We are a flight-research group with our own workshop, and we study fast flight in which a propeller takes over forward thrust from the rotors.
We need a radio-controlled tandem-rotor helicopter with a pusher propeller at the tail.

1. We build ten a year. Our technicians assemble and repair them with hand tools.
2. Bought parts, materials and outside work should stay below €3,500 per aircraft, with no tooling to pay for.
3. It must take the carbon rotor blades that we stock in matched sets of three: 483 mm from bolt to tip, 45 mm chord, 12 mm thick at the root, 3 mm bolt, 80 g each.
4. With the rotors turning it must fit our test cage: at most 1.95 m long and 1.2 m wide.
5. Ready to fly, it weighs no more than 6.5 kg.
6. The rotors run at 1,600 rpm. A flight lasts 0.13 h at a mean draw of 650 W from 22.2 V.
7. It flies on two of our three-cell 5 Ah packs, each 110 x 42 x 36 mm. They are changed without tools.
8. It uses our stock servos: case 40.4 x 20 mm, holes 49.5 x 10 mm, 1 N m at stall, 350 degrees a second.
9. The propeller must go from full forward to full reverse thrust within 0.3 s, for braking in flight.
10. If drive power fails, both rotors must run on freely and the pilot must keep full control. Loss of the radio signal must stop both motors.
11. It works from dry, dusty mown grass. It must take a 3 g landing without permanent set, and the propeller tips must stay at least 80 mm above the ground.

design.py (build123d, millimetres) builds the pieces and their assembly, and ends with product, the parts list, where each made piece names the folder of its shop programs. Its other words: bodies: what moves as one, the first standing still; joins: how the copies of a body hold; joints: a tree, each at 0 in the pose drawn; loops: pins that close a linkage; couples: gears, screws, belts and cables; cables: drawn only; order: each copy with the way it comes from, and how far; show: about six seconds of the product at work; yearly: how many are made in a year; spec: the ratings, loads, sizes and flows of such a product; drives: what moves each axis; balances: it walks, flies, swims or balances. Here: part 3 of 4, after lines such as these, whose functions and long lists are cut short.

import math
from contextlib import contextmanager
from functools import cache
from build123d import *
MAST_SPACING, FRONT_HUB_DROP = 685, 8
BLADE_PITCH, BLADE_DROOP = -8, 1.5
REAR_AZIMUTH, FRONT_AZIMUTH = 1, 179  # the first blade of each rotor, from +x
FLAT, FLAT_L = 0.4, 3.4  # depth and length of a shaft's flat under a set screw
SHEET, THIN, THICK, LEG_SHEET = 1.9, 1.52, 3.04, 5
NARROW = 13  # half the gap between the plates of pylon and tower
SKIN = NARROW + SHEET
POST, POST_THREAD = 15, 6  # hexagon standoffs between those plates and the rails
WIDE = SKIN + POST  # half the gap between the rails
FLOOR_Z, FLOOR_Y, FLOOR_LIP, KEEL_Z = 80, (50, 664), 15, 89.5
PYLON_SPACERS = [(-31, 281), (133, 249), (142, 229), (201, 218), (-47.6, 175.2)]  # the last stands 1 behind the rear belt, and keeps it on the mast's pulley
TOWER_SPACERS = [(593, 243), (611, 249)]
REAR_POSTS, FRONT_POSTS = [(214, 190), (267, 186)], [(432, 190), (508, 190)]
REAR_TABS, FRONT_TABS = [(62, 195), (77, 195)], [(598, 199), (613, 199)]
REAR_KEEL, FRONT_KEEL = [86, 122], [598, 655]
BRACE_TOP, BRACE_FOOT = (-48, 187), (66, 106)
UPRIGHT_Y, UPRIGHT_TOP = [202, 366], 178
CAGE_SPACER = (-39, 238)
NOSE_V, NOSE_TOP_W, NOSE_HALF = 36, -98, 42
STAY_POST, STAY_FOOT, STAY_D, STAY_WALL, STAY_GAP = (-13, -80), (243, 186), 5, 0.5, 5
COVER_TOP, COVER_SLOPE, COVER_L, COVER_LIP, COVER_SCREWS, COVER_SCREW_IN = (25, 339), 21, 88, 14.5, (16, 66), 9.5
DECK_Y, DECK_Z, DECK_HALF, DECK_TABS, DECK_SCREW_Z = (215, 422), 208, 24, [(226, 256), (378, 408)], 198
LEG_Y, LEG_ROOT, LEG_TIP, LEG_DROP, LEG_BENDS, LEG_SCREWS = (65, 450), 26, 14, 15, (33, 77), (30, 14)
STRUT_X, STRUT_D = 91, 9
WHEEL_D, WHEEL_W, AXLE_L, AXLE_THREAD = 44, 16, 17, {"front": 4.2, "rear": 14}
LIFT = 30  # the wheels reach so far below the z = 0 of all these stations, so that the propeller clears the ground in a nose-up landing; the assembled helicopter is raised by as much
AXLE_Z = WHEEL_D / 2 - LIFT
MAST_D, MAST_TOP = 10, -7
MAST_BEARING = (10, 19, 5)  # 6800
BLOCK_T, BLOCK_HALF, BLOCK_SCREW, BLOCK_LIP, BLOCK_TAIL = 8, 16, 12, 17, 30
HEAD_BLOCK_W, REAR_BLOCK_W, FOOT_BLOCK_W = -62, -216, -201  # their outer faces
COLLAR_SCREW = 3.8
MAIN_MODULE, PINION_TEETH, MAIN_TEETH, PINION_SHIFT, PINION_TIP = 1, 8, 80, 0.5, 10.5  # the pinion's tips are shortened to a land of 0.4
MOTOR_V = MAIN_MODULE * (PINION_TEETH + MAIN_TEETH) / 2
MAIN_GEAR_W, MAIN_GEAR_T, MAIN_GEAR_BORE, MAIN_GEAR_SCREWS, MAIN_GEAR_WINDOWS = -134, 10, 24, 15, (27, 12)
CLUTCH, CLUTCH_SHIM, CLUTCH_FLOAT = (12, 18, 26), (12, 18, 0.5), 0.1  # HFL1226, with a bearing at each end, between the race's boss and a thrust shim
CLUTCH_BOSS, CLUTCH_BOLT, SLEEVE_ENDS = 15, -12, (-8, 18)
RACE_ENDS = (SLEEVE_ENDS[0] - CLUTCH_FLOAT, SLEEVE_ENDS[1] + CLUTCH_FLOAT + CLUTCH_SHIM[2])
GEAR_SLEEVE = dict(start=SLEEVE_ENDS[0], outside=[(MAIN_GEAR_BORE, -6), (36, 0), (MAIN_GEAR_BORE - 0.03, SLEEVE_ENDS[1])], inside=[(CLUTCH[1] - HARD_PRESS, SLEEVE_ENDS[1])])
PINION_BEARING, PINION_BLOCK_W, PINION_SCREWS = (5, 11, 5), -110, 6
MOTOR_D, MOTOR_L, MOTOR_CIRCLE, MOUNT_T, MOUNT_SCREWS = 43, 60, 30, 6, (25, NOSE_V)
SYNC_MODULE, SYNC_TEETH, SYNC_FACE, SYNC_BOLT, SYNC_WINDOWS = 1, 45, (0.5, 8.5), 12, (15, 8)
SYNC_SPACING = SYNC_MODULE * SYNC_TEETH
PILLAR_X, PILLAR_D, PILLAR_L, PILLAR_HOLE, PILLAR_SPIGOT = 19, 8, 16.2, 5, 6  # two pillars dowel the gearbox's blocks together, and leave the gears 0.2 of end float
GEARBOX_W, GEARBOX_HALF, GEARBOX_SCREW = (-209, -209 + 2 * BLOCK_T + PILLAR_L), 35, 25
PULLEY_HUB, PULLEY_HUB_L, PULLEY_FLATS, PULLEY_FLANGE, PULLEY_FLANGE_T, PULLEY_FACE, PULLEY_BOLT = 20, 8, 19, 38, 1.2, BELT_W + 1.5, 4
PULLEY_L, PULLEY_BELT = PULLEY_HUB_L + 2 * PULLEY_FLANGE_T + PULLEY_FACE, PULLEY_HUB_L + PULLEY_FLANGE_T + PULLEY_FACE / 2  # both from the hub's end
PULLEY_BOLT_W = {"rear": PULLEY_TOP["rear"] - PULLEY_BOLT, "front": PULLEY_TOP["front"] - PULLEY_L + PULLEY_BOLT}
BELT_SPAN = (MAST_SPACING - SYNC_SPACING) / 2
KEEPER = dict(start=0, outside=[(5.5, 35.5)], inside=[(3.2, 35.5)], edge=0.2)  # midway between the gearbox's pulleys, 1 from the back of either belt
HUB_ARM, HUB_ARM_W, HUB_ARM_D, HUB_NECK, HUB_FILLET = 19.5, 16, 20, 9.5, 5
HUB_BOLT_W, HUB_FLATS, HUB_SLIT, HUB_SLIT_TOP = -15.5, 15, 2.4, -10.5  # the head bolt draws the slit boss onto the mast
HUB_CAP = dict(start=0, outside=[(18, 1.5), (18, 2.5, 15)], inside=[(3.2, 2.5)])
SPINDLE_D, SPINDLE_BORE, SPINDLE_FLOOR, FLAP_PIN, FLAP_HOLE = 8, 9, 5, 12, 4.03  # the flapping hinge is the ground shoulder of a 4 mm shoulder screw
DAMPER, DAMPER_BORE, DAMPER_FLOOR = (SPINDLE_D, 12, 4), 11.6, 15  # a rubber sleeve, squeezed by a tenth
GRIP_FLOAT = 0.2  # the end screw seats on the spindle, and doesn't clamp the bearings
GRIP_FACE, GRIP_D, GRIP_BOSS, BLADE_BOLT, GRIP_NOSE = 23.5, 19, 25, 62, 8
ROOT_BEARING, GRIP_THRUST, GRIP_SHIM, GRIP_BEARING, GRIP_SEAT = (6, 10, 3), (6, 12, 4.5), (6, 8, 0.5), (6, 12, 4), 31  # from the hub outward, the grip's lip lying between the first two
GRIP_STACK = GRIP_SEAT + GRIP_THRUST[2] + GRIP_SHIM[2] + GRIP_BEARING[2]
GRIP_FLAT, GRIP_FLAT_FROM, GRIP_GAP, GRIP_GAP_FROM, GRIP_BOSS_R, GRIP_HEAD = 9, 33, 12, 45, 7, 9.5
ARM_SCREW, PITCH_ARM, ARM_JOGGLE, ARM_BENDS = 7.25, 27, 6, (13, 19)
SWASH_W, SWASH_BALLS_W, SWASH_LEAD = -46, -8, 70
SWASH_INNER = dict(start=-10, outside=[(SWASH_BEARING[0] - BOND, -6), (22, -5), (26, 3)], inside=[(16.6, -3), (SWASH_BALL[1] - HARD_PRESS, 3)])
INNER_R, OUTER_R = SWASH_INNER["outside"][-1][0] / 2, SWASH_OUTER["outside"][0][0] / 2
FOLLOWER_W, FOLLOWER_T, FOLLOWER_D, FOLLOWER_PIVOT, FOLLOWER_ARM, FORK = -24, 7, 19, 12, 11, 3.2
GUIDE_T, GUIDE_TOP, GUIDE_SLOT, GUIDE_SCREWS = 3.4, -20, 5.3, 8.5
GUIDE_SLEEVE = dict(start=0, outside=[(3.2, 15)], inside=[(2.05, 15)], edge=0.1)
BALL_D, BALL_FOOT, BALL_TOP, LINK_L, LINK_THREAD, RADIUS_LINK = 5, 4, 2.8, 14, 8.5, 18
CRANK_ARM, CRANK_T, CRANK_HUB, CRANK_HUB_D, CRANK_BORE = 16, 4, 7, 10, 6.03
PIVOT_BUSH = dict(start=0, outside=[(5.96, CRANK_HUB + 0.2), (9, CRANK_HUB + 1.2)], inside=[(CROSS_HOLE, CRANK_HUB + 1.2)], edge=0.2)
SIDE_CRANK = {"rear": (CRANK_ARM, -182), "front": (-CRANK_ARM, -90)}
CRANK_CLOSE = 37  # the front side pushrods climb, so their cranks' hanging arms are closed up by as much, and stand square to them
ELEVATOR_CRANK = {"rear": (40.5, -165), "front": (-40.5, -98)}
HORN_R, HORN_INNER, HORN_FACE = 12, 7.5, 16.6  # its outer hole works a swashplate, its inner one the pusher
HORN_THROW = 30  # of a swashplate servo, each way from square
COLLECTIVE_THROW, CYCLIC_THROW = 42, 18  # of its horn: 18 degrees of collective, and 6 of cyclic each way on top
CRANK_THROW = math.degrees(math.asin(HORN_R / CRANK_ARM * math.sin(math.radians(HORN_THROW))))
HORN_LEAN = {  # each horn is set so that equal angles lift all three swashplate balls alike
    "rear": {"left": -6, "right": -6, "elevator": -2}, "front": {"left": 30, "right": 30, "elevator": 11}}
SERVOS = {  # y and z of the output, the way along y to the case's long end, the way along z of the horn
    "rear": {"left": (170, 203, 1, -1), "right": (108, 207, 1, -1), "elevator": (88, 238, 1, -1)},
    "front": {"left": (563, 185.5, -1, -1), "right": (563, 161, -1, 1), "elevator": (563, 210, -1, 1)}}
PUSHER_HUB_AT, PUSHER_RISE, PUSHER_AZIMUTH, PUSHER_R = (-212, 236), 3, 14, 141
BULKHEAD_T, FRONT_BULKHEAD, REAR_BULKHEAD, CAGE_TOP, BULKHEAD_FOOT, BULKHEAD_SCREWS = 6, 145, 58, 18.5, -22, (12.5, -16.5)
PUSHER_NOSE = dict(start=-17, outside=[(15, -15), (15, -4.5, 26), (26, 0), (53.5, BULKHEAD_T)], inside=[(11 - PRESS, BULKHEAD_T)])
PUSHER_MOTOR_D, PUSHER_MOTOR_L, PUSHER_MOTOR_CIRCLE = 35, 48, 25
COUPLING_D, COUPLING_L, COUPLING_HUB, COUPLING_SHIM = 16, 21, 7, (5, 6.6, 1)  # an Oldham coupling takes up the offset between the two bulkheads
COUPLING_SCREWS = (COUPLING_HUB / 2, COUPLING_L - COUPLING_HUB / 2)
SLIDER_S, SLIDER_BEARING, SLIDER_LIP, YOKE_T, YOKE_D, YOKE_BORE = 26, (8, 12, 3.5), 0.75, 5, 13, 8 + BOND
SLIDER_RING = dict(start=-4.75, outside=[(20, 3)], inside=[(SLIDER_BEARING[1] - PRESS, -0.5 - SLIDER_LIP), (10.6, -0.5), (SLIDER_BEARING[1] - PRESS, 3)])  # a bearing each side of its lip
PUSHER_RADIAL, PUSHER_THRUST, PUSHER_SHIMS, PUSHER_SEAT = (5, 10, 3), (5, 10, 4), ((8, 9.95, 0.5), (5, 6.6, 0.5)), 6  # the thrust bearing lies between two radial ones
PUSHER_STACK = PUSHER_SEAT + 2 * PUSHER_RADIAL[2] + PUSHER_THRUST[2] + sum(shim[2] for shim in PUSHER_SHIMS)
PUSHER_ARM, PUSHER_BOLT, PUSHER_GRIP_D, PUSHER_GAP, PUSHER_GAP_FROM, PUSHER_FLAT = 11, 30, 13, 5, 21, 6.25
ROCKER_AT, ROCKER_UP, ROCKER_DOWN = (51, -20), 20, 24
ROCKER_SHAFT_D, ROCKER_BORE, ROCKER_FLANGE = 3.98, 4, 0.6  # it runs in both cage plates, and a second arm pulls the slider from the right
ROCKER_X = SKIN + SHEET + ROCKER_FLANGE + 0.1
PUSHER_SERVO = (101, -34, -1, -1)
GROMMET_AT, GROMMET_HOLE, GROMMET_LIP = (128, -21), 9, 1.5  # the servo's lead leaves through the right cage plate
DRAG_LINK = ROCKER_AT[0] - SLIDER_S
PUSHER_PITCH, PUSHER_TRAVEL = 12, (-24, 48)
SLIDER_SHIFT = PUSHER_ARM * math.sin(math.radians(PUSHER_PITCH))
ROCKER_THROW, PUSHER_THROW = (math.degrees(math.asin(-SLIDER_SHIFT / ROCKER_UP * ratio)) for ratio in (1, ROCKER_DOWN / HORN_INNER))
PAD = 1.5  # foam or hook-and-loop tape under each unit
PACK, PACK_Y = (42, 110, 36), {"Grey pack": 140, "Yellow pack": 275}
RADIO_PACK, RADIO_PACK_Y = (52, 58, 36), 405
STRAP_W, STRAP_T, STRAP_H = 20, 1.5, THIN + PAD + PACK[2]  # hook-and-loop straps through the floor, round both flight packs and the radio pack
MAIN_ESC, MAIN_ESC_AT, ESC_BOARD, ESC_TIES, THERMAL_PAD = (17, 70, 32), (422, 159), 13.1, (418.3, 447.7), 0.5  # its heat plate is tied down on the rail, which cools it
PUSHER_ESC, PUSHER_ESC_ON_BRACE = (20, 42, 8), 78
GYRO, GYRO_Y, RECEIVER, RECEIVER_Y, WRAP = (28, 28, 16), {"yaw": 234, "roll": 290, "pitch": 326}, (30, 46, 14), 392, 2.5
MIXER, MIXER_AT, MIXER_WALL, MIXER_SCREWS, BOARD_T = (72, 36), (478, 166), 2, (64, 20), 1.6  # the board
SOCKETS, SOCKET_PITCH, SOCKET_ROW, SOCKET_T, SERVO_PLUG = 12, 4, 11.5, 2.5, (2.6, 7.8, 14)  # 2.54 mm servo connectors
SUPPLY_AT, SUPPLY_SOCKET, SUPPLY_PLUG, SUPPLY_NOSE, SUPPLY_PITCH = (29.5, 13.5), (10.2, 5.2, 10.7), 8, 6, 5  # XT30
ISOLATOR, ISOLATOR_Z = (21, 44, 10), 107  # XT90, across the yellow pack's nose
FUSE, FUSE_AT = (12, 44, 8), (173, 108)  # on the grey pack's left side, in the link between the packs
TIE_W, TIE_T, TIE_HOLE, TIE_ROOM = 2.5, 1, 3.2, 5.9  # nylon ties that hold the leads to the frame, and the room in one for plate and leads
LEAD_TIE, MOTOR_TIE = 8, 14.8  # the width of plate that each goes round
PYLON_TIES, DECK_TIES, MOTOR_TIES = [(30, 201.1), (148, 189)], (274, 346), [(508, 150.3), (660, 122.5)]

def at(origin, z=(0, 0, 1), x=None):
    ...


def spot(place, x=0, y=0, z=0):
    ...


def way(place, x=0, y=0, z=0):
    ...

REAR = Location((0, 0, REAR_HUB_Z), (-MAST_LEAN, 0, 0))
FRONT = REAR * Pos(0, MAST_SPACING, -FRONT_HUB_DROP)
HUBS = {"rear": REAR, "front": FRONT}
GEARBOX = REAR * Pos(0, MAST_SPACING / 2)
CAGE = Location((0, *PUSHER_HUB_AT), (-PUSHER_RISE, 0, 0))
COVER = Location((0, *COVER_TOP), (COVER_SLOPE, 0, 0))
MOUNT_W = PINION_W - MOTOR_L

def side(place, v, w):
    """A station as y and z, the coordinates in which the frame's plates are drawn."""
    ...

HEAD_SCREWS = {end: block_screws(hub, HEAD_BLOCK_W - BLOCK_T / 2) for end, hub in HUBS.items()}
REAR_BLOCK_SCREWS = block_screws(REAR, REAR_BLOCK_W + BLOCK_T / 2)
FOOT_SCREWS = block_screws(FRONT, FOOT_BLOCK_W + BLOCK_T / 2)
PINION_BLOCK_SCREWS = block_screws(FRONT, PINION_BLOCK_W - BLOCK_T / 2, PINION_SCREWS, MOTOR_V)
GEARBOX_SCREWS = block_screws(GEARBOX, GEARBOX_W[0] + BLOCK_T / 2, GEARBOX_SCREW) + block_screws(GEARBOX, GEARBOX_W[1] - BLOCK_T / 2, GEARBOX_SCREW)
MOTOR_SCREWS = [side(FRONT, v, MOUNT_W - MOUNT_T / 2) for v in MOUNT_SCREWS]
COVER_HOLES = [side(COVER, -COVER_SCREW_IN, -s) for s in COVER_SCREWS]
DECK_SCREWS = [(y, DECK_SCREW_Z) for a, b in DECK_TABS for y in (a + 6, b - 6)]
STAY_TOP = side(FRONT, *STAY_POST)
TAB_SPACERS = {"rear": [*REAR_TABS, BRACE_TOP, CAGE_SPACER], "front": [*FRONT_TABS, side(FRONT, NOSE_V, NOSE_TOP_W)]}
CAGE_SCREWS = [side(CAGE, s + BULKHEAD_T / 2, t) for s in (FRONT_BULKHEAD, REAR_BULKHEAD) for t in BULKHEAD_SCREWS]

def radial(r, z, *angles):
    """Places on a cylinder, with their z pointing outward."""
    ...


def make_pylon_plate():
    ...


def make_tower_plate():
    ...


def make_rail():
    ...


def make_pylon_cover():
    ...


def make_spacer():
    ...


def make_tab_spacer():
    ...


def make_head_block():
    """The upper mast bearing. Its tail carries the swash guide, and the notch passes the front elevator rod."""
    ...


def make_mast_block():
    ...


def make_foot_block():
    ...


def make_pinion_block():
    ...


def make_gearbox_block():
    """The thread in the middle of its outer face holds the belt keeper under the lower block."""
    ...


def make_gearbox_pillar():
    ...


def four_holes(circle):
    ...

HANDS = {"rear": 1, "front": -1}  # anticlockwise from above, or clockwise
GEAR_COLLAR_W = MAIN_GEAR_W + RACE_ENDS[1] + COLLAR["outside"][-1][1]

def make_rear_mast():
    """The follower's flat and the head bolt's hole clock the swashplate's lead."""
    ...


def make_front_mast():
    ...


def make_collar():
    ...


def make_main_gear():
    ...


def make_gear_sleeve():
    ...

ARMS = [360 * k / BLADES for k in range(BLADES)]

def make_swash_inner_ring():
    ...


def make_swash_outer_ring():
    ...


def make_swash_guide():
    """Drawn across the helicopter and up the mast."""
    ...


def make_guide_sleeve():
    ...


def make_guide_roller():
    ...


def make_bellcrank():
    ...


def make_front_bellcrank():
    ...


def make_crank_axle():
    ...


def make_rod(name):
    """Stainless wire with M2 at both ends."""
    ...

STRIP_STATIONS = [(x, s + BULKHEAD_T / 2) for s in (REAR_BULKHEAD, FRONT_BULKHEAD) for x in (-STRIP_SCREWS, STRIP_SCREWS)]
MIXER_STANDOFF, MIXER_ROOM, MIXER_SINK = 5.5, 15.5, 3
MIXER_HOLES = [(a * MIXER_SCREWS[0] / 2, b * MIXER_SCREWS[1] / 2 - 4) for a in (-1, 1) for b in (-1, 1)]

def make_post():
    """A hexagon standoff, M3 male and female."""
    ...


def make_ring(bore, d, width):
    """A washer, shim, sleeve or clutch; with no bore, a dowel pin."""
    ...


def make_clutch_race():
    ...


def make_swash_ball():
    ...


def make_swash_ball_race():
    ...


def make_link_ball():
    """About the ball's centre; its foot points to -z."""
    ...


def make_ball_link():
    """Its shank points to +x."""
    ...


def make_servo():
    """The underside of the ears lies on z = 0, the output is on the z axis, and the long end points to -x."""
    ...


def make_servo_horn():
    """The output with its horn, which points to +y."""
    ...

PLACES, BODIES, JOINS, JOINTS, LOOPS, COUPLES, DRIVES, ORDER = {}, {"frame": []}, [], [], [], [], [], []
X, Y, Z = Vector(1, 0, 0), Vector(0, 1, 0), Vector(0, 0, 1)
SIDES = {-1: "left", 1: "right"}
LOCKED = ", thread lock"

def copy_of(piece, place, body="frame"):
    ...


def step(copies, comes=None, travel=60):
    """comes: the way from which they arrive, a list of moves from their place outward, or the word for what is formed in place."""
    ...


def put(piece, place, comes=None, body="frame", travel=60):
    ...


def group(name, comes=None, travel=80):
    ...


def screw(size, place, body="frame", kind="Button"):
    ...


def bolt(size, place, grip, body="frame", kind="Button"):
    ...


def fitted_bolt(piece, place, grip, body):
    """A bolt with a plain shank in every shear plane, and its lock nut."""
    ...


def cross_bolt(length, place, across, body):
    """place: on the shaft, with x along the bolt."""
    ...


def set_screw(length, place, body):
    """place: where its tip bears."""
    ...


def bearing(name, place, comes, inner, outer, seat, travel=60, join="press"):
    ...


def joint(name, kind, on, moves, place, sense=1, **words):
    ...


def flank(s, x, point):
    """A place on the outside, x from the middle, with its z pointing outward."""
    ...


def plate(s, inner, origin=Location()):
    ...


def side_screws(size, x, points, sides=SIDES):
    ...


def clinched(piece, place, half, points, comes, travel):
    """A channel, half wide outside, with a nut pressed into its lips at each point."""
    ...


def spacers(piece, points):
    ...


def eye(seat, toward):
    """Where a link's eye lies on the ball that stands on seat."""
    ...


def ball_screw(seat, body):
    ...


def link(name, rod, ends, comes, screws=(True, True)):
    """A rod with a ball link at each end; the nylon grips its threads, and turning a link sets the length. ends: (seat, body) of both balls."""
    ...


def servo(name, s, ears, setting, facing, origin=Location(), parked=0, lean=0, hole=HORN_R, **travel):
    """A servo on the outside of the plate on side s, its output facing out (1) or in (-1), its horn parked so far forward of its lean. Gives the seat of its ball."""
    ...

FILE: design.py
def swash_servo(end, name, s, facing):
    """Its joint counts upward from the lowest collective. The elevator gives collective only, the side servos cyclic too."""
    travel = COLLECTIVE_THROW + CYCLIC_THROW * (name != "elevator")
    level = {f"{end} {other} servo": travel / 2 for other in SERVOS[end] if other != name}
    return servo(f"{end} {name} servo", s, SKIN, SERVOS[end][name], facing, parked=HANDS[end] * HORN_THROW, lean=HORN_LEAN[end][name], range=[0, travel], after=level)


def bellcrank(name, hub, s, x, station, comes, close=0):
    """One arm points to the mast, and the other hangs down, or so much closer to the first. Gives the seats of the balls on both."""
    pivot = hub * Pos(x, *station) * Rot(math.copysign(CRANK_THROW, station[0]), 0, 0) * at((0, 0, 0), (s, 0, 0), (0, 0, -1))
    to_mast = 1 if way(pivot, y=1).Y * station[0] < 0 else -1
    put("Front bellcrank" if close else "Bellcrank", pivot * Rot(0, 0, close if to_mast > 0 else -90), comes, name)
    joint(name, "hinge", "frame", name, pivot * Pos(0, 0, CRANK_HUB / 2))
    return pivot, (pivot * Rot(0, 0, to_mast * close) * Pos(CRANK_ARM, 0, CRANK_HUB), name), (pivot * Pos(0, to_mast * CRANK_ARM, CRANK_HUB), name)


def collar(place, comes, body):
    """place: with x toward the mast's flats."""
    put("Collar", place, comes, body, travel=260)
    set_screw(4, place * radial(MAST_D / 2 - FLAT, COLLAR_SCREW, 0)[0], body)


def mast_block(piece, place, comes, body):
    with group(f"{body} {piece.lower()}", comes, 260):
        block = put(piece, place)
        bearing("Bearing 6800", place * Pos(0, 0, BLOCK_T - MAST_BEARING[2]), way(place, z=1), body, "frame", block, 12)


def pulley(shaft_axis, end, body):
    """shaft_axis: level with the rear hub. end: of the belt."""
    place = shaft_axis * Pos(0, 0, PULLEY_BOLT_W[end])
    name = put("Pulley", place * Rot(180 * (end == "rear"), 0, 0) * Pos(0, 0, -PULLEY_BOLT), way(place, z=-1), body, travel=40)
    cross_bolt(25, place, PULLEY_FLATS, body)
    return name


SERVO_LEADS, SIDE_CRANKS = {}, {}
ROTORS = {"rear": REAR * Rot(0, 0, REAR_AZIMUTH), "front": FRONT * Rot(0, 0, FRONT_AZIMUTH)}
MAST_UP, AHEAD = way(REAR, z=1), way(REAR, y=1)
FLIP = Rot(0, 180, 0)


def swash_inner_place(end):
    return ROTORS[end] * Pos(0, 0, SWASH_W) * Rot(0, 0, HANDS[end] * SWASH_LEAD)


def outer_seat(end, angle):
    return HUBS[end] * radial(OUTER_R, SWASH_W + SWASH_BALLS_W, angle)[0], f"{end} swash ring"


def mast(end):
    """The mast with its bearings and swashplate, and in front the main gear on its freewheel."""
    hub, rotor, body = HUBS[end], ROTORS[end], f"{end} rotor"
    joint(body, "hinge", "frame", body, hub * Pos(0, 0, HEAD_BLOCK_W - BLOCK_T), HANDS[end])
    keyed, upside_down = rotor * Rot(0, 0, HANDS[end] * SWASH_LEAD), Rot(180, 0, 0)
    put(f"{end.title()} mast", keyed, body=body)
    collar(keyed * Pos(0, 0, HEAD_BLOCK_W - BLOCK_T) * upside_down, MAST_UP, body)
    mast_block("Head block", hub * Pos(0, 0, HEAD_BLOCK_W) * FLIP, MAST_UP, body)
    if end == "front":
        gear = hub * Pos(0, 0, MAIN_GEAR_W)
        collar(keyed * Pos(0, 0, GEAR_COLLAR_W) * upside_down, -MAST_UP, body)
        with group("main gear", -MAST_UP, 130):
            sleeve = put("Gear sleeve", gear, body=body)
            race = rotor * Pos(0, 0, MAIN_GEAR_W)
            pair = copy_of("One-way clutch", gear * Pos(0, 0, GEAR_SLEEVE["start"]), body), copy_of("Clutch race", race, body)
            step(pair, -MAST_UP, 30)
            put("Main gear", gear * Rot(0, 0, 90), MAST_UP, body, 22)
            for point in four_holes(2 * MAIN_GEAR_SCREWS):
                screw("M3x16", gear * Pos(point.X, point.Y, MAIN_GEAR_T), body)
            put("Clutch shim", gear * Pos(0, 0, RACE_ENDS[1] - CLUTCH_SHIM[2]), MAST_UP, body, 5)
        JOINS.append([pair[0], sleeve, "press"])
        cross_bolt(20, race * Pos(0, 0, CLUTCH_BOLT), CLUTCH_BOSS, body)
    piece, w = ("Foot block", FOOT_BLOCK_W) if end == "front" else ("Mast block", REAR_BLOCK_W)
    collar(keyed * Pos(0, 0, w + BLOCK_T), -MAST_UP, body)
    mast_block(piece, hub * Pos(0, 0, w), -MAST_UP, body)
    centre, ball, inner, outer = swash_inner_place(end), f"{end} swash ball", f"{end} swashplate", f"{end} swash ring"
    with group(f"{end} swashplate", MAST_UP):
        fixed = put("Swash outer ring", hub * Pos(0, 0, SWASH_W), body=outer)
        rings = bearing("Bearing 6704", centre * Pos(0, 0, SWASH_INNER["start"]), MAST_UP, inner, outer, fixed, 12, "glue")
        turning = put("Swash inner ring", centre, MAST_UP, inner, 16)
        pair = copy_of("Swash ball", centre, ball), copy_of("Swash ball race", centre, inner)
        step(pair, MAST_UP, 16)
    JOINS.extend([[rings[0], turning, "glue"], [pair[1], turning, "press"]])
    joint(f"{end} collective", "slide", body, ball, centre)
    joint(f"{end} cyclic", "ball", ball, inner, centre)
    joint(f"{end} swash bearing", "hinge", inner, outer, centre * Pos(0, 0, SWASH_BALLS_W))


def outer_fittings(end, s, screw_points, post_points):
    """What holds the spacers and blocks from one side: screws, standoffs, and the side crank on its bush."""
    side_screws("M3x8", SKIN, screw_points, [s])
    for point in post_points:
        put("Post" + LOCKED, flank(s, SKIN, point), X * s, travel=10)
    pivot, *SIDE_CRANKS[end, s] = bellcrank(f"{end} {SIDES[s]} crank", HUBS[end], s, s * SKIN, SIDE_CRANK[end], X * s, CRANK_CLOSE * (end == "front"))
    put("Pivot bush", pivot, X * s, travel=12)
    screw("M3x16", pivot * Pos(0, 0, PIVOT_BUSH["outside"][-1][1]))


def narrow_frame(end, piece, spacer_points, post_points, screw_points):
    """Pylon or tower: everything between two plates, laid on the left one."""
    hub, toward = HUBS[end], HANDS[end]
    put(piece, plate(-1, NARROW))
    with group(f"{end} mast", X, 60):
        mast(end)
    spacers("Spacer", [*spacer_points, *post_points, side(hub, *SIDE_CRANK[end])])
    spacers("Tab spacer", TAB_SPACERS[end])
    if end == "front":
        with group("pinion block", X):
            place = FRONT * Pos(0, MOTOR_V, PINION_BLOCK_W) * FLIP
            block = put("Pinion block", place)
            bearing("Bearing 685", place * Pos(0, 0, BLOCK_T - PINION_BEARING[2]), -MAST_UP, "main motor", "frame", block, travel=12)
    pivot, drive, lift = bellcrank(f"{end} elevator crank", hub, 1, -NARROW, ELEVATOR_CRANK[end], X)
    put("Crank axle", pivot, X)
    screw_points = [*screw_points, *HEAD_SCREWS[end], side(hub, *ELEVATOR_CRANK[end])]
    outer_fittings(end, -1, screw_points, post_points)
    horn = swash_servo(end, "elevator", -1, -1)
    link(f"{end} elevator pushrod", f"{end.title()} elevator pushrod", [horn, drive], X)
    comes = X if end == "rear" else [X * 2.5 - AHEAD * 4, MAST_UP * 120]
    link(f"{end} elevator rod", f"{end.title()} elevator rod", [lift, outer_seat(end, 90 * toward)], comes, (True, end == "rear"))
    put(piece, plate(1, NARROW), X)
    outer_fittings(end, 1, screw_points, post_points)
    guide = hub * at((0, -BLOCK_TAIL, 0), (0, -1, 0), (1, 0, 0))
    seat, ring = outer_seat(end, -90)
    if end == "rear":
        put("Guide ball", seat * Pos(0, 0, BALL_FOOT), -AHEAD, ring, 20)
    put("Swash guide", guide, -AHEAD, travel=20)
    for s in SIDES:
        screw("M3x8", guide * Pos(s * GUIDE_SCREWS, HEAD_BLOCK_W - BLOCK_T / 2, GUIDE_T))
    put("Guide sleeve", seat * Pos(0, 0, BALL_FOOT + BALL_TOP), -AHEAD, ring, 20)
    roller, rolling = seat * Pos(0, 0, BLOCK_TAIL + GUIDE_T / 2 - OUTER_R), f"{end} guide roller"
    put("Guide roller", roller, -AHEAD, rolling, 20)
    joint(rolling, "slide", ring, rolling, roller)
    screw("M2x25", seat * Pos(0, 0, BALL_FOOT + BALL_TOP + GUIDE_SLEEVE["outside"][0][1]), ring, "Cap")
    LOOPS.append({"between": ["frame", rolling], "type": "slot", "at": tuple(roller.position), "along": tuple(MAST_UP), "axis": tuple(AHEAD)})


def gearbox():
    """The reversing gears between the two belts, in grease. Its two blocks are one unit, which slides in the rails."""
    lower, upper = GEARBOX * Pos(0, 0, GEARBOX_W[0]), GEARBOX * Pos(0, 0, GEARBOX_W[1]) * FLIP
    axes = {end: GEARBOX * Pos(0, -HANDS[end] * SYNC_SPACING / 2) * Rot(0, 0, -90) for end in ("front", "rear")}

    def pillar_screws(block_place):
        for s in SIDES:
            seat = block_place * Pos(s * PILLAR_X, 0, 0) * FLIP
            put("Washer M3", seat, way(seat, z=1), travel=5)
            screw("M3x8", seat * Pos(0, 0, 0.5))

    block = put("Gearbox block", lower)
    for s in SIDES:
        put("Gearbox pillar", lower * Pos(s * PILLAR_X, 0, BLOCK_T), MAST_UP, travel=10)
    pillar_screws(lower)
    put("Grease case", lower * Pos(0, 0, BLOCK_T), MAST_UP, travel=30)
    for end, axis in axes.items():
        body, gear = f"{end} layshaft", axis * Pos(0, 0, GEARBOX_W[0] + BLOCK_T)
        bearing("Bearing 6800", gear * Pos(0, 0, -MAST_BEARING[2]), MAST_UP, body, "frame", block, 12)
        with group(body, MAST_UP, 70):
            put(f"{end.title()} layshaft", axis, body=body)
            put("Sync gear", gear, MAST_UP, body, 30)
            cross_bolt(25, gear * Pos(0, 0, SYNC_BOLT), PULLEY_FLATS, body)
        joint(body, "hinge", "frame", body, gear, HANDS[end])
    with group("gearbox lid", MAST_UP, 20):
        block = put("Gearbox block", upper)
        for end, axis in axes.items():
            bearing("Bearing 6800", axis * Pos(0, 0, GEARBOX_W[1] - BLOCK_T), -MAST_UP, f"{end} layshaft", "frame", block, 12)
    pillar_screws(upper)
    return [pulley(axis * Rot(0, 0, 180 * (end == "front")), end, f"{end} layshaft") for end, axis in axes.items()]


def upper_frame():
    put("Rail", plate(-1, WIDE))
    with group("pylon", X):
        narrow_frame("rear", "Pylon plate", PYLON_SPACERS, REAR_POSTS, PYLON_SPACERS)
        clinched("Pylon cover", COVER * at((-NARROW, -COVER_LIP, 0), (1, 0, 0), (0, 0, -1)), NARROW, COVER_HOLES, way(COVER, y=1), 20)
        side_screws("M3x6", SKIN, COVER_HOLES)
    side_screws("M3x6", WIDE + SHEET, REAR_POSTS, [-1])
    with group("tower", X):
        narrow_frame("front", "Tower plate", [*TOWER_SPACERS, STAY_TOP], FRONT_POSTS, TOWER_SPACERS + PINION_BLOCK_SCREWS)
        put("Stay stud", flank(1, SKIN, STAY_TOP), X)
        screw("M3x30", flank(1, WIDE + SHEET + STAY_GAP, STAY_TOP))
    side_screws("M3x6", WIDE + SHEET, FRONT_POSTS, [-1])
    with group("gearbox", Z, 100):
        inner_pulleys = gearbox()
    put("Rail", plate(1, WIDE), X)
    side_screws("M3x6", WIDE + SHEET, REAR_POSTS + FRONT_POSTS, [1])
    side_screws("M3x8", WIDE + SHEET, GEARBOX_SCREWS)
    clinched("Deck", at((-WIDE, 0, DECK_SCREW_Z - 5), (1, 0, 0), (0, 1, 0)), WIDE, DECK_SCREWS, Z, 60)
    side_screws("M3x6", WIDE + SHEET, DECK_SCREWS)
    front = pulley(ROTORS["front"] * Pos(0, 0, FRONT_HUB_DROP), "front", "front rotor")
    rear = pulley(ROTORS["rear"], "rear", "rear rotor")
    reach = PULLEY_BELT - PULLEY_BOLT
    # The belts are endless: each is looped over its pulleys as they go onto their shafts
    belts = [put("Belt", REAR * Pos(0, v, w), "wound") for v, w in ((MAST_SPACING - BELT_SPAN / 2, PULLEY_BOLT_W["front"] + reach), (BELT_SPAN / 2, PULLEY_BOLT_W["rear"] - reach))]
    keeper = GEARBOX * Pos(0, 0, GEARBOX_W[0] - KEEPER["outside"][-1][1])
    put("Belt keeper", keeper, -MAST_UP)
    screw("M3x40", keeper * FLIP, kind="Cap")
    COUPLES.extend([{"follows": "front layshaft", "drive": "front rotor", "between": [inner_pulleys[0], front], "belt": belts[0]},
                    {"follows": "rear layshaft", "drive": "front layshaft", "ratio": 1, "between": ["Sync gear-2", "Sync gear-1"]},
                    {"follows": "rear rotor", "drive": "rear layshaft", "between": [rear, inner_pulleys[1]], "belt": belts[1]}])


def main_drive():
    axis, body = FRONT * Pos(0, MOTOR_V, MOUNT_W), "main motor"
    with group(body, -MAST_UP, 40):
        put("Motor mount", axis)
        shaft_axis = axis * Rot(0, 0, 90 + 180 / PINION_TEETH)
        pair = copy_of("Main motor stator", axis), copy_of("Main motor bell", shaft_axis, body)
        step(pair, MAST_UP, 10)
        for point in four_holes(MOTOR_CIRCLE):
            seat = axis * Pos(point.X, point.Y, -MOUNT_T) * FLIP
            put("Washer M4", seat, -MAST_UP, travel=5)
            screw("M4x12", seat * Pos(0, 0, 0.8), kind="Cap")
        pinion = shaft_axis * Pos(0, 0, MOTOR_L)
        put("Pinion", pinion, MAST_UP, body, 12)
        set_screw(4, pinion * radial(3 - FLAT, 4.5, 0)[0], body)
    joint(body, "hinge", "frame", body, axis * Pos(0, 0, MOTOR_L / 2))
    COUPLES.append({"follows": body, "drive": "front rotor", "ratio": MAIN_TEETH / PINION_TEETH, "between": ["Pinion-1", "Main gear-1"]})
    DRIVES.append({"joint": "front rotor", "by": list(pair), "rated": 3.6, "peak": 5.4, "speed": 9600})


def strip(s, top, foot):
    along = Vector(0, foot[0] - top[0], foot[1] - top[1])
    return at((s * SKIN, *top), X * s, along.cross(X * s))

def lower_frame():
    for s, hand in SIDES.items():
        put(f"Front frame {hand}", plate(s, WIDE), X * s)
        put(f"Rear frame {hand}", plate(s, WIDE), X * s)
        put("Nose strut", strip(s, side(FRONT, NOSE_V, NOSE_TOP_W), MOTOR_SCREWS[1]), X * s)
        put("Brace", strip(s, BRACE_TOP, BRACE_FOOT), X * s)
        bolt("M3x8", flank(s, WIDE + 2 * SHEET, BRACE_FOOT), 2 * SHEET)
    side_screws("M3x10", SKIN + SHEET, [*FRONT_TABS, *REAR_TABS, BRACE_TOP, side(FRONT, NOSE_V, NOSE_TOP_W)])
    side_screws("M3x8", WIDE + SHEET, [*FOOT_SCREWS, MOTOR_SCREWS[0]])
    side_screws("M3x10", WIDE + 2 * SHEET, MOTOR_SCREWS[1:])
    with group("undercarriage", -Z, 30):
        put("Floor", at((WIDE, 0, FLOOR_Z + FLOOR_LIP), (-1, 0, 0), (0, 1, 0)))
        for y, end in zip(LEG_Y, ("rear", "front")):
            foot = FLOOR_Z - LEG_SHEET - LEG_DROP
            put("Leg", Pos(0, y, foot) * Rot(0, 0, 90), -Z)
            for point in GridLocations(*LEG_SCREWS, 2, 2):
                bolt("M3x12", Pos(0, y, FLOOR_Z - LEG_SHEET) * point * FLIP, LEG_SHEET + THIN)
            for s, hand in SIDES.items():
                put("Strut", Pos(s * STRUT_X, y, AXLE_Z), -Z, travel=10)
                put("Washer M4", Pos(s * STRUT_X, y, foot + LEG_SHEET), Z, travel=5)
                screw("M4x12", Pos(s * STRUT_X, y, foot + LEG_SHEET + 0.8))
                for out in (s, -s)[:1 + (end == "front")]:
                    place, body = at((s * STRUT_X + out * STRUT_D / 2, y, AXLE_Z), X * out), f"{end} {hand} {'outer ' * (out == s) or 'inner '}wheel"
                    step([copy_of("Wheel", place * Pos(0, 0, 0.15), body), copy_of("Tyre", place * Pos(0, 0, 0.15), body)], X * out, 10)
                    put(("Axle" if end == "front" else "Rear axle") + LOCKED, place, X * out, travel=35)
                    if end == "rear":
                        put("Lock nut M3", place * Pos(0, 0, -STRUT_D) * FLIP, -X * out, travel=8)
                    joint(body, "hinge", "frame", body, at(spot(place, z=AXLE_L / 2), -X))
    for s in SIDES:
        for y in UPRIGHT_Y:
            put("Upright shim", flank(s, WIDE, (y, KEEL_Z)), X * s)
            put("Upright", at((s * (WIDE + SHEET), y, KEEL_Z), X * s, Z), X * s)
            bolt("M3x10", flank(s, WIDE + 2 * SHEET, (y, KEEL_Z)), 2 * SHEET + THIN)
            bolt("M3x8", flank(s, WIDE + 2 * SHEET, (y, UPRIGHT_TOP)), 2 * SHEET)
        for y in REAR_KEEL + FRONT_KEEL:
            bolt("M3x8", flank(s, WIDE + SHEET, (y, KEEL_Z)), SHEET + THIN)


def stay():
    post, out = STAY_TOP, WIDE + SHEET + STAY_GAP
    put("Stay stud", flank(-1, SKIN, post), -X)
    put("Stay spacer", flank(-1, WIDE + SHEET, STAY_FOOT), -X)
    foot, head = (Vector(-out - STAY_WALL, *p) for p in (STAY_FOOT, post))
    put("Stay tube", at(foot, head - foot, X), -X)
    screw("M3x30", flank(-1, out + 2 * STAY_WALL, post))
    screw("M3x12", flank(-1, out + 2 * STAY_WALL, STAY_FOOT))
    put("Lock nut M3", flank(-1, WIDE, STAY_FOOT) * FLIP, [X * 6, -Z * 45])


def side_controls(end):
    for s, hand in SIDES.items():
        horn = swash_servo(end, hand, s, 1)
        drive, lift = SIDE_CRANKS[end, s]
        link(f"{end} {hand} pushrod", f"{end.title()} {hand} pushrod", [horn, drive], X * s)
        link(f"{end} {hand} swash rod", f"{end.title()} swash rod", [lift, outer_seat(end, 90 - 90 * s)], X * s)


def meeting(a, ra, b, rb):
    """The point (r, w) that lies ra from a and rb from b, on the outer side."""
    d = math.dist(a, b)
    angle = math.atan2(b[1] - a[1], b[0] - a[0]) + math.acos((ra * ra + d * d - rb * rb) / (2 * ra * d))
    return a[0] + ra * math.cos(angle), a[1] + ra * math.sin(angle)


def follower(end):
    body, arm, drag, inner = f"{end} rotor", f"{end} follower arm", f"{end} follower link", f"{end} swashplate"
    plane = swash_inner_place(end) * Pos(0, 0, -SWASH_W) * Rot(0, 0, 180)
    r, w = meeting((FOLLOWER_PIVOT, FOLLOWER_W), FOLLOWER_ARM, (INNER_R + BALL_FOOT, SWASH_W), RADIUS_LINK)
    root, knee, seat = plane * at((FOLLOWER_PIVOT, 0, FOLLOWER_W), Y, (r - FOLLOWER_PIVOT, 0, w - FOLLOWER_W)), plane * at((r, 0, w), Y), plane * radial(INNER_R, SWASH_W, 0)[0]
    with group(f"{end} follower", MAST_UP, 40):
        clamp = put("Follower clamp", plane * Pos(0, 0, FOLLOWER_W), body=body)
        lever_copy = put("Follower arm", root * Pos(0, 0, -THICK / 2), way(plane, x=1), arm, 10)
        JOINS.append([put("Dowel 2x8", root * Pos(0, 0, -4), way(plane, y=1), body, 10), clamp, "press"])
        pair = copy_of("Follower link", eye(seat, knee.position), drag), copy_of("Follower ball", seat * Pos(0, 0, BALL_FOOT), inner)
        step(pair, -MAST_UP, 10)
        JOINS.append([put("Dowel 2x6", knee * Pos(0, 0, -3), way(plane, y=1), arm, 10), lever_copy, "press"])
    set_screw(4, plane * radial(MAST_D / 2 - FLAT, FOLLOWER_W, 180)[0], body)
    ball_screw(seat, inner)
    joint(arm, "hinge", body, arm, root)
    joint(drag, "hinge", arm, drag, knee)
    LOOPS.append({"between": [drag, inner], "type": "ball", "at": tuple(spot(seat, z=BALL_FOOT))})


def thrust_bearing(name, sizes, place, body, grip_body):
    step([copy_of(f"{name} cage", place, grip_body), copy_of(f"{name} shaft washer", place * Pos(0, 0, sizes[2] - 1), body)], way(place, z=1))


def head(end):
    rotor, hand, body = ROTORS[end], HANDS[end], f"{end} rotor"
    arms = [rotor * Rot(0, 0, a) * Pos(FLAP_PIN, 0, 0) * Rot(0, BLADE_DROOP, 0) * Pos(-FLAP_PIN, 0, 0) for a in ARMS]
    pitched = [arm * Rot(hand * BLADE_PITCH, 0, 0) for arm in arms]
    seats_below = [swash_inner_place(end) * p for p in radial(INNER_R, 0, *ARMS)]
    with group(f"{end} head", MAST_UP, 60):
        hub = put("Hub", rotor, body=body)
        put("Hub cap", rotor * Pos(0, 0, HUB_ARM_D / 2), MAST_UP, body, 5)
        screw("M3x6", rotor * Pos(0, 0, HUB_ARM_D / 2 + HUB_CAP["outside"][-1][1]), body)
        for arm in arms:
            axis, out = arm * at((0, 0, 0), X, Z), way(arm, x=1)
            put("Damper", axis * Pos(0, 0, DAMPER_FLOOR + 0.1), out, body, 10)
            put("Spindle", axis, out, body, 20)
            far_side = arm * at((FLAP_PIN, -HUB_ARM_W / 2, 0), Y)
            fitted_bolt("Flap pin", far_side, 0, body)
        for k, (arm, place, seat) in enumerate(zip(arms, pitched, seats_below), 1):
            axis, out, grip_body, horn = arm * at((0, 0, 0), X, Z), way(arm, x=1), f"{end} blade {k}", place * at((GRIP_FACE, 0, 0), -X, Z * hand)
            with group(grip_body, out, 25):
                grip = put("Grip", place * at((0, 0, 0), X, Z), body=grip_body)
                bearing("Bearing MR106", axis * Pos(0, 0, GRIP_FACE), -out, body, grip_body, grip, 10)
                put("Pitch arm", horn, -out, grip_body, 10)
                for s in SIDES:
                    screw("M2x6", horn * Pos(0, s * ARM_SCREW, THIN), grip_body, "Cap")
                link(f"{end} pitch link {k}", "Pitch rod", [(horn * Pos(0, PITCH_ARM, ARM_JOGGLE + THIN), grip_body), (seat, f"{end} swashplate")], -out, (True, False))
                put("Nut M2", horn * Pos(0, PITCH_ARM, ARM_JOGGLE) * FLIP, out, grip_body, 5)
            thrust_bearing("Thrust bearing F6", GRIP_THRUST, axis * Pos(0, 0, GRIP_SEAT), body, grip_body)
            put("Grip shim", axis * Pos(0, 0, GRIP_SEAT + GRIP_THRUST[2]), out, body)
            bearing("Bearing MR126", axis * Pos(0, 0, GRIP_STACK - GRIP_BEARING[2]), out, body, grip_body, grip)
            put("Spindle washer", axis * Pos(0, 0, GRIP_STACK + GRIP_FLOAT), out, body)
            screw("M4x8", axis * Pos(0, 0, GRIP_STACK + GRIP_FLOAT + 1), body, "Cap")
            joint(f"{end} pitch {k}", "hinge", body, grip_body, axis * Pos(0, 0, GRIP_SEAT), hand)
    cross_bolt(20, rotor * Pos(0, 0, HUB_BOLT_W), HUB_FLATS, body)
    JOINS.append([hub, f"{end.title()} mast-1", "clamp"])
    for seat in seats_below:
        ball_screw(seat, f"{end} swashplate")
    return [(place, f"{end} blade {k}", hand) for k, place in enumerate(pitched, 1)]


def fit_blade(place, body, hand):
    root = place * Pos(BLADE_BOLT, 0, 0)
    put("Rear blade" if hand > 0 else "Front blade", root * Rot(90 - 90 * hand, 0, 0), way(place, x=1), body, 30)
    fitted_bolt("Shanked bolt M3x25", root * Pos(0, 0, GRIP_HEAD), GRIP_HEAD + GRIP_FLAT, body)


def pusher():
    """The cage with motor, shaft, pitch slider and propeller, built aside and pushed onto the pylon."""
    body, fore = "pusher", way(CAGE, y=1)
    line = CAGE * at((0, 0, 0), Y, X)  # z forward along the shaft, y down
    spin = line * Rot(0, 0, PUSHER_AZIMUTH)  # x along the first blade
    bulkhead = put("Rear bulkhead", line * Pos(0, 0, REAR_BULKHEAD))
    nose = REAR_BULKHEAD + PUSHER_NOSE["start"]
    bearing("Bearing F685", line * Pos(0, 0, REAR_BULKHEAD + BULKHEAD_T - 4), fore, body, "frame", bulkhead, 10)
    bearing("Bearing F685", line * Pos(0, 0, nose + 4) * FLIP, -fore, body, "frame", bulkhead, 10)
    shaft_copy = put("Pusher shaft", spin, -fore, body, 90)
    keyed = spin * Rot(0, 0, -90)  # x toward the flats
    thrust_collar, coupling = keyed * Pos(0, 0, nose - 1) * Rot(180, 0, 0), keyed * Pos(0, 0, REAR_BULKHEAD + BULKHEAD_T + 1 + COUPLING_SHIM[2])
    put("Pusher collar", thrust_collar, -fore, body)
    set_screw(4, thrust_collar * radial(2.5 - FLAT, 2.9, 0)[0], body)
    put("Coupling shim", coupling * Pos(0, 0, -COUPLING_SHIM[2]), fore, body, 20)
    put("Coupling", coupling, fore, body, 20)
    with group("pusher motor", fore, 20):
        put("Front bulkhead", line * Pos(0, 0, FRONT_BULKHEAD))
        base = line * Pos(0, 0, FRONT_BULKHEAD) * FLIP
        pair = copy_of("Pusher motor stator", base), copy_of("Pusher motor bell", keyed * Pos(0, 0, FRONT_BULKHEAD) * Rot(180, 0, 0), body)
        step(pair, -fore, 10)
        for point in four_holes(PUSHER_MOTOR_CIRCLE):
            screw("M3x10", line * Pos(point.X, point.Y, FRONT_BULKHEAD + BULKHEAD_T))
    for z in COUPLING_SCREWS:
        set_screw(4, coupling * radial(2.5 - FLAT, z, 0)[0], body)
    for s in SIDES:
        with group(f"{SIDES[s]} cage plate", X * s):
            cheek = put("Cage plate", plate(s, SKIN, CAGE))
            JOINS.append([put("Rocker bush", CAGE * flank(s, SKIN + SHEET, ROCKER_AT), X * s, travel=8), cheek, "press"])
            if s > 0:
                JOINS.append([put("Grommet", CAGE * flank(s, SKIN, GROMMET_AT), X, travel=8), cheek, "snap"])
    side_screws("M3x6", SKIN + SHEET, CAGE_SCREWS)
    put("Cage strip", CAGE * Pos(0, 0, CAGE_TOP), Z)
    for x, s in STRIP_STATIONS:
        screw("M3x6", CAGE * Pos(x, s, CAGE_TOP + SHEET))
    joint(body, "hinge", "frame", body, line * Pos(0, 0, REAR_BULKHEAD))
    DRIVES.append({"joint": body, "by": list(pair), "rated": 0.35, "peak": 0.55, "speed": 54000})
    slider, ring_body, middle = "pitch slider", "slider ring", line * Pos(0, 0, SLIDER_S + SLIDER_SHIFT)
    pins = {s: CAGE * at((s * 6.3, SLIDER_S + SLIDER_SHIFT, 0), X * s) for s in SIDES}
    with group(slider, -fore, 50):
        ring = put("Slider ring", middle * Rot(0, 0, 180), body=ring_body)
        JOINS.extend([put("Dowel 3x14", pin, X * s, ring_body, 10), ring, "press"] for s, pin in pins.items())
        bearing("Bearing MR128", middle * Pos(0, 0, 3 - SLIDER_BEARING[2]), fore, slider, ring_body, ring, 10)
        put("Slider spacer", middle * Pos(0, 0, 3 - SLIDER_BEARING[2] - SLIDER_LIP), -fore, slider, 10)
        bearing("Bearing MR128", middle * Pos(0, 0, SLIDER_RING["start"]), -fore, slider, ring_body, ring, 10)
        sleeve = put("Slider sleeve", middle, fore, slider, 20)
        put("Slider spacer", middle * Pos(0, 0, SLIDER_RING["start"] - SLIDER_LIP), -fore, slider, 10)
        yoke = put("Yoke", spin * Pos(0, 0, RADIUS_LINK + SLIDER_SHIFT), -fore, slider, 10)
        JOINS.append([yoke, sleeve, "glue"])  # a press would close the sleeve's bore
    joint("pusher slide", "slide", body, slider, middle)
    joint(ring_body, "hinge", slider, ring_body, middle)
    blades = []
    with group("propeller", -fore, 20):
        put("Pusher hub", spin * at((0, 0, 0), X, Z), body=body)
        for k in (1, 2):
            axis, grip_body = spin * Rot(0, 0, 180 * (k - 1)) * at((0, 0, 0), X, -Z), f"pusher blade {k}"
            out = way(axis, z=1)
            grip = put("Pusher grip", axis * Rot(0, 0, PUSHER_PITCH), out, grip_body, 20)
            thrust = PUSHER_SEAT + PUSHER_RADIAL[2] + PUSHER_SHIMS[0][2]
            bearing("Bearing MR105", axis * Pos(0, 0, PUSHER_SEAT), out, body, grip_body, grip)
            put("Pusher shim", axis * Pos(0, 0, thrust - PUSHER_SHIMS[0][2]), out, grip_body)
            thrust_bearing("Thrust bearing F5", PUSHER_THRUST, axis * Pos(0, 0, thrust), body, grip_body)
            put("Pusher inner shim", axis * Pos(0, 0, thrust + PUSHER_THRUST[2]), out, body)
            bearing("Bearing MR105", axis * Pos(0, 0, PUSHER_STACK - PUSHER_RADIAL[2]), out, body, grip_body, grip)
            put("Pusher washer", axis * Pos(0, 0, PUSHER_STACK + GRIP_FLOAT), out, body, 25)
            screw("M3x6", axis * Pos(0, 0, PUSHER_STACK + GRIP_FLOAT + 1), body, "Cap")
            joint(f"pusher pitch {k}", "hinge", body, grip_body, axis * Pos(0, 0, 10))
            blades.append((axis, grip_body))
    JOINS.append([put("Dowel 2x10", spin * at((0, -5, 0), Y), way(spin, y=1), body, 14), shaft_copy, "press"])
    for k, (axis, grip_body) in enumerate(blades, 1):
        pitched, knee = axis * Rot(0, 0, PUSHER_PITCH), axis * Pos(-RADIUS_LINK - SLIDER_SHIFT, PUSHER_ARM, 0)
        seat, drag = pitched * at((0, PUSHER_ARM, BALL_FOOT), -Z), f"pusher link {k}"
        pair = copy_of("Pusher link", eye(seat, knee.position), drag), copy_of("Pusher ball", seat * Pos(0, 0, BALL_FOOT), grip_body)
        step(pair, way(axis, y=1), 15)
        JOINS.append([put("Dowel 2x6", knee * Pos(0, 0, -3), way(axis, z=1), slider, 10), yoke, "press"])
        ball_screw(seat, grip_body)
        joint(drag, "hinge", slider, drag, knee)
        LOOPS.append({"between": [drag, grip_body], "type": "ball", "at": tuple(spot(seat, z=BALL_FOOT))})
        root = pitched * at((0, 0, PUSHER_BOLT), -X, Z)
        for angle in (0, 180):
            put("Blade shoe", pitched * Pos(0, 0, PUSHER_BOLT) * Rot(0, 0, angle), way(axis, z=1), grip_body, 14)
        put("Pusher blade", root, way(axis, z=1), grip_body, 20)
        fitted_bolt("Pusher blade bolt", root * Pos(0, 0, PUSHER_FLAT), 2 * PUSHER_FLAT, grip_body)
    horn = servo("pusher pitch servo", -1, SKIN + SHEET, PUSHER_SERVO, 1, CAGE, PUSHER_THROW, hole=HORN_INNER, range=list(PUSHER_TRAVEL))
    axle = CAGE * Pos(0, *ROCKER_AT) * Rot(ROCKER_THROW, 0, 0)
    put("Rocker shaft", axle * at((0, 0, 0), -X, -Y), -X, "rocker")
    joint("rocker", "hinge", "frame", "rocker", axle * at((0, 0, 0), -X))
    pivots = {s: axle * at((s * ROCKER_X, 0, 0), X * s, Y * s) for s in SIDES}
    for (s, pivot), piece in zip(pivots.items(), ("Rocker", "Rocker arm")):
        knuckle, drag = spot(pivot, 0, ROCKER_UP, 0.7), f"{SIDES[s]} drag link"
        top = at(knuckle, X * s, Vector(knuckle.X, pins[s].position.Y, pins[s].position.Z) - knuckle)
        with group(piece.lower(), X * s, 10):
            arm = put(piece, pivot, body="rocker")
            put("Drag link", top, -X * s, drag, 10)
            JOINS.append([put("Link pin", top, -X * s, "rocker", 10), arm, "press"])
        set_screw(4, pivot * radial(ROCKER_SHAFT_D / 2 - FLAT, CRANK_HUB / 2, 90 + 90 * s)[0], "rocker")
        joint(drag, "hinge", "rocker", drag, top * Pos(0, 0, SHEET / 2))
        LOOPS.append({"between": [drag, ring_body], "at": tuple(spot(top, DRAG_LINK, 0, SHEET / 2)), "axis": (1, 0, 0)})
    link("pusher pushrod", "Pusher pushrod", [horn, (pivots[-1] * Pos(0, -ROCKER_DOWN, CRANK_HUB), "rocker")], -X)


def taped(piece, pad, place, base, comes=None, stands=Location()):
    """A unit on a pad of self-adhesive tape. place: on the face of base, with z pointing away from it."""
    out = way(place, z=1)
    tape = put(pad, place, out, travel=5)
    unit = put(piece, place * Pos(0, 0, PAD) * stands, comes or out, travel=30)
    JOINS.extend([[tape, base, "glue"], [unit, tape, "glue"]])  # only the tape's backs are glued: hook-and-loop tape parts by hand
    return unit


def tie_down(piece, place, *held):
    """A strap or a tie, threaded through the frame and drawn tight."""
    name = put(piece, place, "threaded")
    JOINS.extend([name, other, "tie"] for other in held)


def on_plate(s, inner, point, room=TIE_ROOM):
    """A tie that goes round a side plate, and round what lies on its outside."""
    return at((s * (inner + room / 2), *point), Y, Z * s)


def wrapped(piece, wrap, height, y):
    """A unit rolled in foam, and stuck to the deck."""
    with group(wrap.lower(), Z, 30):
        unit = put(piece, Pos(0, y, DECK_Z + WRAP))
        foam = put(wrap, at((0, y, DECK_Z + WRAP + height / 2), Y, X), Y, travel=40)
    JOINS.extend([[foam, unit, "glue"], [foam, "Deck-1", "glue"]])


RAIL_FACE, FLOOR_TOP = WIDE + SHEET, FLOOR_Z + THIN
MIXER_BOARD = flank(1, RAIL_FACE + PAD + MIXER_STANDOFF, MIXER_AT)
SOCKET_PLACES = [MIXER_BOARD * Pos((k - (SOCKETS - 1) / 2) * SOCKET_PITCH, SOCKET_ROW, BOARD_T) for k in range(SOCKETS)]
SOCKET_USE = ["collective", "roll", "pitch", "yaw", "rear spare", "rear left servo", "rear right servo", "rear elevator servo", "front spare", "front left servo", "front right servo", "front elevator servo"]
SUPPLY_PLACE = MIXER_BOARD * Pos(*SUPPLY_AT, BOARD_T)
MAIN_ESC_PLACE = at((-RAIL_FACE - THERMAL_PAD, *MAIN_ESC_AT), -X, Z)
ESC_TIE_Z, ESC_TIE_ROOM = (143, 179.5), SHEET + THERMAL_PAD + ESC_BOARD  # from the rail's lower edge to its slots
ISOLATOR_PLACE, FUSE_PLACE = at((0, PACK_Y["Yellow pack"] + PACK[1] / 2, ISOLATOR_Z), Y, Z), at((-PACK[0] / 2, *FUSE_AT), -X, Z)
PUSHER_ESC_PLACE = strip(-1, BRACE_TOP, BRACE_FOOT) * Pos(0, PUSHER_ESC_ON_BRACE, POST + 2 * SHEET)


def electrics():
    for piece in ("Yellow pack", "Grey pack"):  # the flight packs go in and out through the open tail, over the leg's nuts
        taped(piece, "Pack tape", Pos(0, PACK_Y[piece], FLOOR_TOP), "Floor-1", [Z * 6, -Y * (PACK_Y[piece] + PACK[1] / 2 - FLOOR_Y[0] + 10)])
    for piece, y in PACK_Y.items():
        tie_down("Pack strap", at((0, y, FLOOR_Z + STRAP_H / 2), -Y, X), "Floor-1", f"{piece}-1")
    taped("Radio pack", "Unit tape", Pos(0, RADIO_PACK_Y, FLOOR_TOP), "Floor-1", [Z * 13, -X * 70])
    tie_down("Radio pack strap", at((0, RADIO_PACK_Y, FLOOR_Z + STRAP_H / 2), X, Y), "Floor-1", "Radio pack-1")
    JOINS.append([put("Thermal pad", MAIN_ESC_PLACE * Pos(0, 0, -THERMAL_PAD), -X, travel=5), "Rail-1", "glue"])
    controller = put("Main speed controller", MAIN_ESC_PLACE, -X, travel=30)
    for y in ESC_TIES:
        tie_down("Controller tie", on_plate(-1, WIDE, (y, sum(ESC_TIE_Z) / 2), ESC_TIE_ROOM), "Rail-1", controller)
    taped("Pusher speed controller", "Strip tape", PUSHER_ESC_PLACE, "Brace-1")
    wrapped("Gyro", "Gyro wrap", GYRO[2], GYRO_Y["yaw"])
    for use, angle in (("roll", 0), ("pitch", 90)):  # a gyro senses about its z, so these two stand on edge
        taped("Gyro", "Gyro tape", Pos(0, GYRO_Y[use], DECK_Z) * Rot(0, 0, angle), "Deck-1", stands=at((0, -GYRO[2] / 2, GYRO[0] / 2), Y, Z))
    wrapped("Receiver", "Receiver wrap", RECEIVER[2], RECEIVER_Y)
    tape = put("Mixer tape", flank(1, RAIL_FACE, MIXER_AT), X, travel=5)
    with group("mixer", X, 30):
        base = put("Mixer base", MIXER_BOARD * Pos(0, 0, -MIXER_STANDOFF))
        with group("mixer board", X, 10):
            board = put("Mixer board", MIXER_BOARD)
            sockets = [copy_of("Servo socket", place) for place in SOCKET_PLACES]
            inlet = copy_of("Supply socket", SUPPLY_PLACE)
            step([*sockets, inlet], X, 10)
        put("Mixer lid", MIXER_BOARD * Pos(0, 0, BOARD_T), X, travel=12)
        for x, y in MIXER_HOLES:
            put("Case screw", MIXER_BOARD * Pos(x, y, MIXER_ROOM - MIXER_STANDOFF - MIXER_SINK), X, travel=15)
    JOINS.extend([[tape, "Rail-2", "glue"], [base, tape, "glue"], *[[socket, board, "solder"] for socket in (*sockets, inlet)]])
    for socket, place, use in zip(sockets, SOCKET_PLACES, SOCKET_USE):
        if "spare" not in use:
            JOINS.append([put("Servo plug", place * Pos(0, 0, SOCKET_T), X, travel=12), socket, "press"])  # pushed on by hand and held by its contact springs
    JOINS.append([put("Supply plug", SUPPLY_PLACE * Pos(0, 0, SUPPLY_SOCKET[2]), X, travel=12), inlet, "press"])
    taped("Battery plug", "Strip tape", ISOLATOR_PLACE, "Yellow pack-1", [Y * 8, -X * 70])
    taped("Fuse", "Strip tape", FUSE_PLACE, "Grey pack-1")
    for place in BULLETS:
        put("Bullet connector", place, -X)
    for point in PYLON_TIES:
        tie_down("Lead tie", on_plate(1, NARROW, point), "Pylon plate-2")
    for y in DECK_TIES:
        for s in SIDES:
            tie_down("Lead tie", at((s * (DECK_HALF - LEAD_TIE / 2), y, DECK_Z - THIN + TIE_ROOM / 2), Y, -X), "Deck-1")
    for point, piece in zip(MOTOR_TIES, ("Rail-1", "Front frame left-1")):
        tie_down("Motor lead tie", on_plate(-1, WIDE, point), piece)
    for place in BALANCE_PLUGS:
        put("Balance plug", place, -X)
    for place in (CHARGE_PLUG, BIND_PLUG):
        put("Lead plug", place, X)
    for place in TIES.values():
        put("Cable tie", place, "wound")


BALANCE_PLUGS = [at((-46, y, 96), (-1, 0, -0.5), Y) for y in (211, 193)]
BULLET, BULLETS = (5.5, 22), [at((-38, 540, 142.5 + 7 * k), (0, 1, -0.2), X) for k in (-1, 0, 1)]
CHARGE_PLUG = at((52, 42, 177), (0.6, -0.4, -0.7), (0.4, 0.6, 0))
BIND_PLUG = at((82, 158, 222), (1, 0.2, 0), Z)
TIES = {"tower": at((27, 503, 213), (1, -0.3, 0), Z), "deck": at((22, 428, 216), Y, X), "mixer": at((43, 447, 216), (1, 0.4, 0), Z), "receiver": at((33, 372, 224), X, Z),
        "motor": at((-39, 588, 132.5), (0, 1, -0.2), X), "controller": at((-42, 350, 160), Y, X), "brace": at((-42, 58, 146), (0, 1, 0.45), X), "brace top": at((-38, -30, 177), (0.3, -1, 0.6), Z.cross(Vector(0.3, -1, 0.6))), "cage": at((-26, -60, 187), (0.7, -0.7, 0.1), (1, 1, 0))}


upper_frame()
main_drive()
lower_frame()
with group("pusher", -way(CAGE, y=1), 60):
    pusher()
side_screws("M3x10", SKIN + SHEET, [*REAR_BLOCK_SCREWS, CAGE_SPACER])
grips = []
for rotor_end in HUBS:
    side_controls(rotor_end)
    follower(rotor_end)
    grips += head(rotor_end)
stay()
electrics()
for grip_place in grips:
    fit_blade(*grip_place)

# Raised until its wheels stand on z = 0; the cables are raised as they are laid
for copies_placed in PLACES.values():
    copies_placed[:] = [Pos(0, 0, LIFT) * place for place in copies_placed]
for connection in JOINTS + LOOPS:
    connection["at"] = tuple(Vector(*connection["at"]) + Z * LIFT)

if __name__ == "__main__":
    assembly = Compound(children=[
        *[place * make_rail() for place in PLACES["Rail"]],  # Rail
        *[place * make_post() for place in PLACES["Post, thread lock"]],  # Post, thread lock
        *[place * make_pylon_plate() for place in PLACES["Pylon plate"]],  # Pylon plate
        *[place * make_rear_mast() for place in PLACES["Rear mast"]],  # Rear mast
        *[place * make_collar() for place in PLACES["Collar"]],  # Collar
        *[place * make_head_block() for place in PLACES["Head block"]],  # Head block
        *[place * make_mast_block() for place in PLACES["Mast block"]],  # Mast block
        *[place * make_swash_outer_ring() for place in PLACES["Swash outer ring"]],  # Swash outer ring
        *[place * make_swash_inner_ring() for place in PLACES["Swash inner ring"]],  # Swash inner ring
        *[place * make_swash_ball() for place in PLACES["Swash ball"]],  # Swash ball
        *[place * make_swash_ball_race() for place in PLACES["Swash ball race"]],  # Swash ball race
        *[place * make_spacer() for place in PLACES["Spacer"]],  # Spacer
        *[place * make_tab_spacer() for place in PLACES["Tab spacer"]],  # Tab spacer
        *[place * make_bellcrank() for place in PLACES["Bellcrank"]],  # Bellcrank
        *[place * make_front_bellcrank() for place in PLACES["Front bellcrank"]],  # Front bellcrank
        *[place * make_crank_axle() for place in PLACES["Crank axle"]],  # Crank axle
        *[place * make_servo() for place in PLACES["Servo"]],  # Servo
        *[place * make_servo_horn() for place in PLACES["Servo horn"]],  # Servo horn
        *[place * make_rod("Rear elevator pushrod") for place in PLACES["Rear elevator pushrod"]],  # Rear elevator pushrod
        *[place * make_ball_link() for place in PLACES["Ball link"]],  # Ball link
        *[place * make_link_ball() for place in PLACES["Link ball"]],  # Link ball
        *[place * make_rod("Rear elevator rod") for place in PLACES["Rear elevator rod"]],  # Rear elevator rod
        *[place * make_link_ball() for place in PLACES["Guide ball"]],  # Guide ball
        *[place * make_swash_guide() for place in PLACES["Swash guide"]],  # Swash guide
        *[place * make_guide_sleeve() for place in PLACES["Guide sleeve"]],  # Guide sleeve
        *[place * make_guide_roller() for place in PLACES["Guide roller"]],  # Guide roller
        *[place * make_pylon_cover() for place in PLACES["Pylon cover"]],  # Pylon cover
        *[place * make_tower_plate() for place in PLACES["Tower plate"]],  # Tower plate
        *[place * make_front_mast() for place in PLACES["Front mast"]],  # Front mast
        *[place * make_gear_sleeve() for place in PLACES["Gear sleeve"]],  # Gear sleeve
        *[place * make_ring(*CLUTCH) for place in PLACES["One-way clutch"]],  # One-way clutch
        *[place * make_clutch_race() for place in PLACES["Clutch race"]],  # Clutch race
        *[place * make_ring(*CLUTCH_SHIM) for place in PLACES["Clutch shim"]],  # Clutch shim
        *[place * make_main_gear() for place in PLACES["Main gear"]],  # Main gear
        *[place * make_foot_block() for place in PLACES["Foot block"]],  # Foot block
        *[place * make_pinion_block() for place in PLACES["Pinion block"]],  # Pinion block
        *[place * make_rod("Front elevator pushrod") for place in PLACES["Front elevator pushrod"]],  # Front elevator pushrod
        *[place * make_rod("Front elevator rod") for place in PLACES["Front elevator rod"]],  # Front elevator rod
        *[place * make_gearbox_block() for place in PLACES["Gearbox block"]],  # Gearbox block
        *[place * make_gearbox_pillar() for place in PLACES["Gearbox pillar"]],  # Gearbox pillar
